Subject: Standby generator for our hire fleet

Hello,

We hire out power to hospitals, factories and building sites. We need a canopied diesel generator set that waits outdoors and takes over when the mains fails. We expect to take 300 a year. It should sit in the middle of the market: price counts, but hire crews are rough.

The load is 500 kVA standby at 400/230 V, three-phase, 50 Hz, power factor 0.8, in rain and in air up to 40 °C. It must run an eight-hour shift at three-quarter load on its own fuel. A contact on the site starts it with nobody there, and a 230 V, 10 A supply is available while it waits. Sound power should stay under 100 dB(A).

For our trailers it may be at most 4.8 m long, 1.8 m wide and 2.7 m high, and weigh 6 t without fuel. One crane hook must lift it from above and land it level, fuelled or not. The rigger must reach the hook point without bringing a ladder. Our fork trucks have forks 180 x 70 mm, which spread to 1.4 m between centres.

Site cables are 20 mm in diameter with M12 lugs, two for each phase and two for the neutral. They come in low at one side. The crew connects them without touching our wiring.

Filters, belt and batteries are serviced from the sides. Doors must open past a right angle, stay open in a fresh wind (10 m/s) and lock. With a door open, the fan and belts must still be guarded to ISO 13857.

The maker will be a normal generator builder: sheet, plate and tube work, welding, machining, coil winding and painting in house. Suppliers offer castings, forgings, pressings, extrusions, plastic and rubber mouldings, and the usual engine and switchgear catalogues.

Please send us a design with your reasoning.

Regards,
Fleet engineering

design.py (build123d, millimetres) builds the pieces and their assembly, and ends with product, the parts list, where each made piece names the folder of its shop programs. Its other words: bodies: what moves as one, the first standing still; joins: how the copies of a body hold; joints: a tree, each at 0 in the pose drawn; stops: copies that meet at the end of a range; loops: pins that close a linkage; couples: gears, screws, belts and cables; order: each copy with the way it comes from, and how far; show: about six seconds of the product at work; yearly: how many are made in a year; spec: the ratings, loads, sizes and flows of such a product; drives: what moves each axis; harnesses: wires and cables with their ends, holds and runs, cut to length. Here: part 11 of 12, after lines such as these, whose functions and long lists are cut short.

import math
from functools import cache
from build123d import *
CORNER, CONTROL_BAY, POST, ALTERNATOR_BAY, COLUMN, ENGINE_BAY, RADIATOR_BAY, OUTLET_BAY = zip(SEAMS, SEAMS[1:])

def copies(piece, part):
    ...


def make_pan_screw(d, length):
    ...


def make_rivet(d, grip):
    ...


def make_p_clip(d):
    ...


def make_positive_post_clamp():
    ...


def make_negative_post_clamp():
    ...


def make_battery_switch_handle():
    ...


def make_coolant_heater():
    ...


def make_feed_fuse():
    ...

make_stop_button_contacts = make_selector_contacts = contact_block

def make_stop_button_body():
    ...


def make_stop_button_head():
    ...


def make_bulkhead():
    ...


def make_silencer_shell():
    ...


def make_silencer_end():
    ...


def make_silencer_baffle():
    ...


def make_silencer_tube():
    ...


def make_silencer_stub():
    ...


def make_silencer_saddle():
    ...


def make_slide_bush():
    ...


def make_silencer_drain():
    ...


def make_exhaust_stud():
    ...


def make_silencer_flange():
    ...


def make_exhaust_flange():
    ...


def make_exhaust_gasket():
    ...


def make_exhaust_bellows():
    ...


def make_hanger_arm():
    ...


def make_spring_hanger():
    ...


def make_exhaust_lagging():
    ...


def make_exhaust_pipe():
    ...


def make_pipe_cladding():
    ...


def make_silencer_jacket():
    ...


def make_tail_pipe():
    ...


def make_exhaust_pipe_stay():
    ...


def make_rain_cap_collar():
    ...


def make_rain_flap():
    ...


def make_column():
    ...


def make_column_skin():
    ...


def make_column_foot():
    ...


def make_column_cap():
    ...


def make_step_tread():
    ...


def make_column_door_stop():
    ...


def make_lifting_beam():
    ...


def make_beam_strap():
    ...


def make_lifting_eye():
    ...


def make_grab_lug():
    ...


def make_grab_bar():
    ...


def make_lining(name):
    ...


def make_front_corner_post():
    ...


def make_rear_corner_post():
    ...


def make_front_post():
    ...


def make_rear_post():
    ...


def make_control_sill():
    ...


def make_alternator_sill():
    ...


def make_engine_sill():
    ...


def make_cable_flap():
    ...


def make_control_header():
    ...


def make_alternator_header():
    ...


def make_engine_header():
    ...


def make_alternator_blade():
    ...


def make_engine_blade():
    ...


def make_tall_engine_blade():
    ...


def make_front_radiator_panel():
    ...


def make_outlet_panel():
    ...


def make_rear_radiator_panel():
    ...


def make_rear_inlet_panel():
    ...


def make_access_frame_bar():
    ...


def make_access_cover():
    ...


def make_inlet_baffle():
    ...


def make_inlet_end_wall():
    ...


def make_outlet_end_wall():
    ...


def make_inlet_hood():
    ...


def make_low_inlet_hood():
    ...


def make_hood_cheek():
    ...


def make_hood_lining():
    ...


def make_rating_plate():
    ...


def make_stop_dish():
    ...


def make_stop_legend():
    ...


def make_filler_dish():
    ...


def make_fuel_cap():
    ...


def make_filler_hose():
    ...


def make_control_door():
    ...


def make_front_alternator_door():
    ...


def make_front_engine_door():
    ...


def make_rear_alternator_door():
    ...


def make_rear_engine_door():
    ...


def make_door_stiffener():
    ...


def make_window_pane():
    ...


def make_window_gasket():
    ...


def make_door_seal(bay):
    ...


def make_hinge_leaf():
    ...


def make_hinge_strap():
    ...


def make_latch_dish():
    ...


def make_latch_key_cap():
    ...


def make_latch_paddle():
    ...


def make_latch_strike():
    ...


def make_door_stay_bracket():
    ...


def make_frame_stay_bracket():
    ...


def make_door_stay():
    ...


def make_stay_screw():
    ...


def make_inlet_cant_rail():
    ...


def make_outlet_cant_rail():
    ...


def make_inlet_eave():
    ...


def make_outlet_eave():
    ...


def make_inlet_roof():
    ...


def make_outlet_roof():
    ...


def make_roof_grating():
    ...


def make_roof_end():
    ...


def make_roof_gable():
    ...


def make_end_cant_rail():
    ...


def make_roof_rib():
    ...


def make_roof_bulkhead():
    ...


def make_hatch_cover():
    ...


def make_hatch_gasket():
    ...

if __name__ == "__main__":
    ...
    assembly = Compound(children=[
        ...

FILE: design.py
        *copies("Battery switch handle", make_battery_switch_handle()),  # Battery switch handle
        *copies("Positive post clamp", make_positive_post_clamp()),  # Positive post clamp
        *copies("Negative post clamp", make_negative_post_clamp()),  # Negative post clamp
        *copies("Coolant heater", make_coolant_heater()),  # Coolant heater
        *copies("Feed fuse", make_feed_fuse()),  # Feed fuse
        *copies("P-clip 16", make_p_clip(16)),  # P-clip 16
        *copies("P-clip 9", make_p_clip(9)),  # P-clip 9
        *copies("Bulkhead", make_bulkhead()),  # Bulkhead
        *copies("Silencer shell", make_silencer_shell()),  # Silencer shell
        *copies("Silencer baffle", make_silencer_baffle()),  # Silencer baffle
        *copies("Silencer tube", make_silencer_tube()),  # Silencer tube
        *copies("Silencer stub", make_silencer_stub()),  # Silencer stub
        *copies("Silencer flange", make_silencer_flange()),  # Silencer flange
        *copies("Silencer end", make_silencer_end()),  # Silencer end
        *copies("Exhaust flange", make_exhaust_flange()),  # Exhaust flange
        *copies("Silencer saddle", make_silencer_saddle()),  # Silencer saddle
        *copies("Exhaust gasket", make_exhaust_gasket()),  # Exhaust gasket
        *copies("Exhaust bellows", make_exhaust_bellows()),  # Exhaust bellows
        *copies("Silencer drain", make_silencer_drain()),  # Silencer drain
        *copies("Slide bush", make_slide_bush()),  # Slide bush
        *copies("Exhaust stud", make_exhaust_stud()),  # Exhaust stud
        *copies("Pipe cladding", make_pipe_cladding()),  # Pipe cladding
        *copies("Hanger arm", make_hanger_arm()),  # Hanger arm
        *copies("Spring hanger", make_spring_hanger()),  # Spring hanger
        *copies("Exhaust pipe", make_exhaust_pipe()),  # Exhaust pipe
        *copies("Exhaust pipe stay", make_exhaust_pipe_stay()),  # Exhaust pipe stay
        *copies("Tail pipe", make_tail_pipe()),  # Tail pipe
        *copies("Exhaust lagging", make_exhaust_lagging()),  # Exhaust lagging
        *copies("Silencer jacket", make_silencer_jacket()),  # Silencer jacket
        *copies("Column", make_column()),  # Column
        *copies("Column foot", make_column_foot()),  # Column foot
        *copies("Column cap", make_column_cap()),  # Column cap
        *copies("Step tread", make_step_tread()),  # Step tread
        *copies("Column skin", make_column_skin()),  # Column skin
        *copies("Column door stop", make_column_door_stop()),  # Column door stop
        *copies("Latch strike", make_latch_strike()),  # Latch strike
        *copies("Beam strap", make_beam_strap()),  # Beam strap
        *copies("Lifting beam", make_lifting_beam()),  # Lifting beam
        *copies("Lifting eye", make_lifting_eye()),  # Lifting eye
        *copies("Grab lug", make_grab_lug()),  # Grab lug
        *copies("Grab bar", make_grab_bar()),  # Grab bar
        *copies("Filler hose", make_filler_hose()),  # Filler hose
        *copies("Inlet end wall", make_inlet_end_wall()),  # Inlet end wall
        *copies("Low inlet hood", make_low_inlet_hood()),  # Low inlet hood
        *copies("Inlet hood", make_inlet_hood()),  # Inlet hood
        *copies("Hood cheek", make_hood_cheek()),  # Hood cheek
        *copies("Hood lining", make_hood_lining()),  # Hood lining
        *copies("Outlet end wall", make_outlet_end_wall()),  # Outlet end wall
        *copies("End wall lining", make_lining("End wall lining")),  # End wall lining
        *copies("Front corner post", make_front_corner_post()),  # Front corner post
        *copies("Corner lining", make_lining("Corner lining")),  # Corner lining
        *copies("Front radiator panel", make_front_radiator_panel()),  # Front radiator panel
        *copies("Radiator panel lining", make_lining("Radiator panel lining")),  # Radiator panel lining
        *copies("Outlet panel", make_outlet_panel()),  # Outlet panel
        *copies("Outlet panel lining", make_lining("Outlet panel lining")),  # Outlet panel lining
        *copies("Rear corner post", make_rear_corner_post()),  # Rear corner post
        *copies("Rear radiator panel", make_rear_radiator_panel()),  # Rear radiator panel
        *copies("Rear post", make_rear_post()),  # Rear post
        *copies("Front post", make_front_post()),  # Front post
        *copies("Short post lining", make_lining("Short post lining")),  # Short post lining
        *copies("Rating plate", make_rating_plate()),  # Rating plate
        *copies("Stop dish", make_stop_dish()),  # Stop dish
        *copies("Stop legend", make_stop_legend()),  # Stop legend
        *copies("Stop button body", make_stop_button_body()),  # Stop button body
        *copies("Stop button head", make_stop_button_head()),  # Stop button head
        *copies("Stop button contacts", make_stop_button_contacts()),  # Stop button contacts
        *copies("Rear inlet panel", make_rear_inlet_panel()),  # Rear inlet panel
        *copies("Access frame bar", make_access_frame_bar()),  # Access frame bar
        *copies("Access cover", make_access_cover()),  # Access cover
        *copies("Inlet baffle", make_inlet_baffle()),  # Inlet baffle
        *copies("Baffle lining", make_lining("Baffle lining")),  # Baffle lining
        *copies("Control sill", make_control_sill()),  # Control sill
        *copies("Cable flap", make_cable_flap()),  # Cable flap
        *copies("Control header", make_control_header()),  # Control header
        *copies("Frame stay bracket", make_frame_stay_bracket()),  # Frame stay bracket
        *copies("Alternator sill", make_alternator_sill()),  # Alternator sill
        *copies("Sill lining", make_lining("Sill lining")),  # Sill lining
        *copies("Alternator header", make_alternator_header()),  # Alternator header
        *copies("Alternator blade", make_alternator_blade()),  # Alternator blade
        *copies("Engine sill", make_engine_sill()),  # Engine sill
        *copies("Engine header", make_engine_header()),  # Engine header
        *copies("Engine blade", make_engine_blade()),  # Engine blade
        *copies("Tall engine blade", make_tall_engine_blade()),  # Tall engine blade
        *copies("Filler dish", make_filler_dish()),  # Filler dish
        *copies("Fuel cap", make_fuel_cap()),  # Fuel cap
        *copies("Control door seal", make_door_seal(CONTROL_BAY)),  # Control door seal
        *copies("Control door", make_control_door()),  # Control door
        *copies("Door stiffener", make_door_stiffener()),  # Door stiffener
        *copies("Door stay bracket", make_door_stay_bracket()),  # Door stay bracket
        *copies("Door lining", make_lining("Door lining")),  # Door lining
        *copies("Window gasket", make_window_gasket()),  # Window gasket
        *copies("Window pane", make_window_pane()),  # Window pane
        *copies("Hinge leaf", make_hinge_leaf()),  # Hinge leaf
        *copies("Hinge strap", make_hinge_strap()),  # Hinge strap
        *copies("Rivet 5x5", make_rivet(5, 5)),  # Rivet 5x5
        *copies("Latch dish", make_latch_dish()),  # Latch dish
        *copies("Latch key cap", make_latch_key_cap()),  # Latch key cap
        *copies("Latch paddle", make_latch_paddle()),  # Latch paddle
        *copies("Door stay", make_door_stay()),  # Door stay
        *copies("Stay screw", make_stay_screw()),  # Stay screw
        *copies("Alternator door seal", make_door_seal(ALTERNATOR_BAY)),  # Alternator door seal
        *copies("Front alternator door", make_front_alternator_door()),  # Front alternator door
        *copies("Engine door seal", make_door_seal(ENGINE_BAY)),  # Engine door seal
        *copies("Front engine door", make_front_engine_door()),  # Front engine door
        *copies("Rear alternator door", make_rear_alternator_door()),  # Rear alternator door
        *copies("Rear engine door", make_rear_engine_door()),  # Rear engine door
        *copies("Inlet cant rail", make_inlet_cant_rail()),  # Inlet cant rail
        *copies("Outlet cant rail", make_outlet_cant_rail()),  # Outlet cant rail
        *copies("End cant rail", make_end_cant_rail()),  # End cant rail
        *copies("Inlet roof", make_inlet_roof()),  # Inlet roof
        *copies("Inlet eave", make_inlet_eave()),  # Inlet eave
        *copies("Roof gable", make_roof_gable()),  # Roof gable
        *copies("Roof end", make_roof_end()),  # Roof end
        *copies("Roof rib", make_roof_rib()),  # Roof rib
        *copies("Roof lining", make_lining("Roof lining")),  # Roof lining
        *copies("Outlet roof", make_outlet_roof()),  # Outlet roof
        *copies("Outlet eave", make_outlet_eave()),  # Outlet eave
        *copies("Roof bulkhead", make_roof_bulkhead()),  # Roof bulkhead
        *copies("Roof grating", make_roof_grating()),  # Roof grating
        *copies("Pan screw M6x16", make_pan_screw(6, 16)),  # Pan screw M6x16
        *copies("Hatch gasket", make_hatch_gasket()),  # Hatch gasket
        *copies("Hatch cover", make_hatch_cover()),  # Hatch cover
        *copies("Rain cap collar", make_rain_cap_collar()),  # Rain cap collar
        *copies("Rain flap", make_rain_flap()),  # Rain flap
    ])
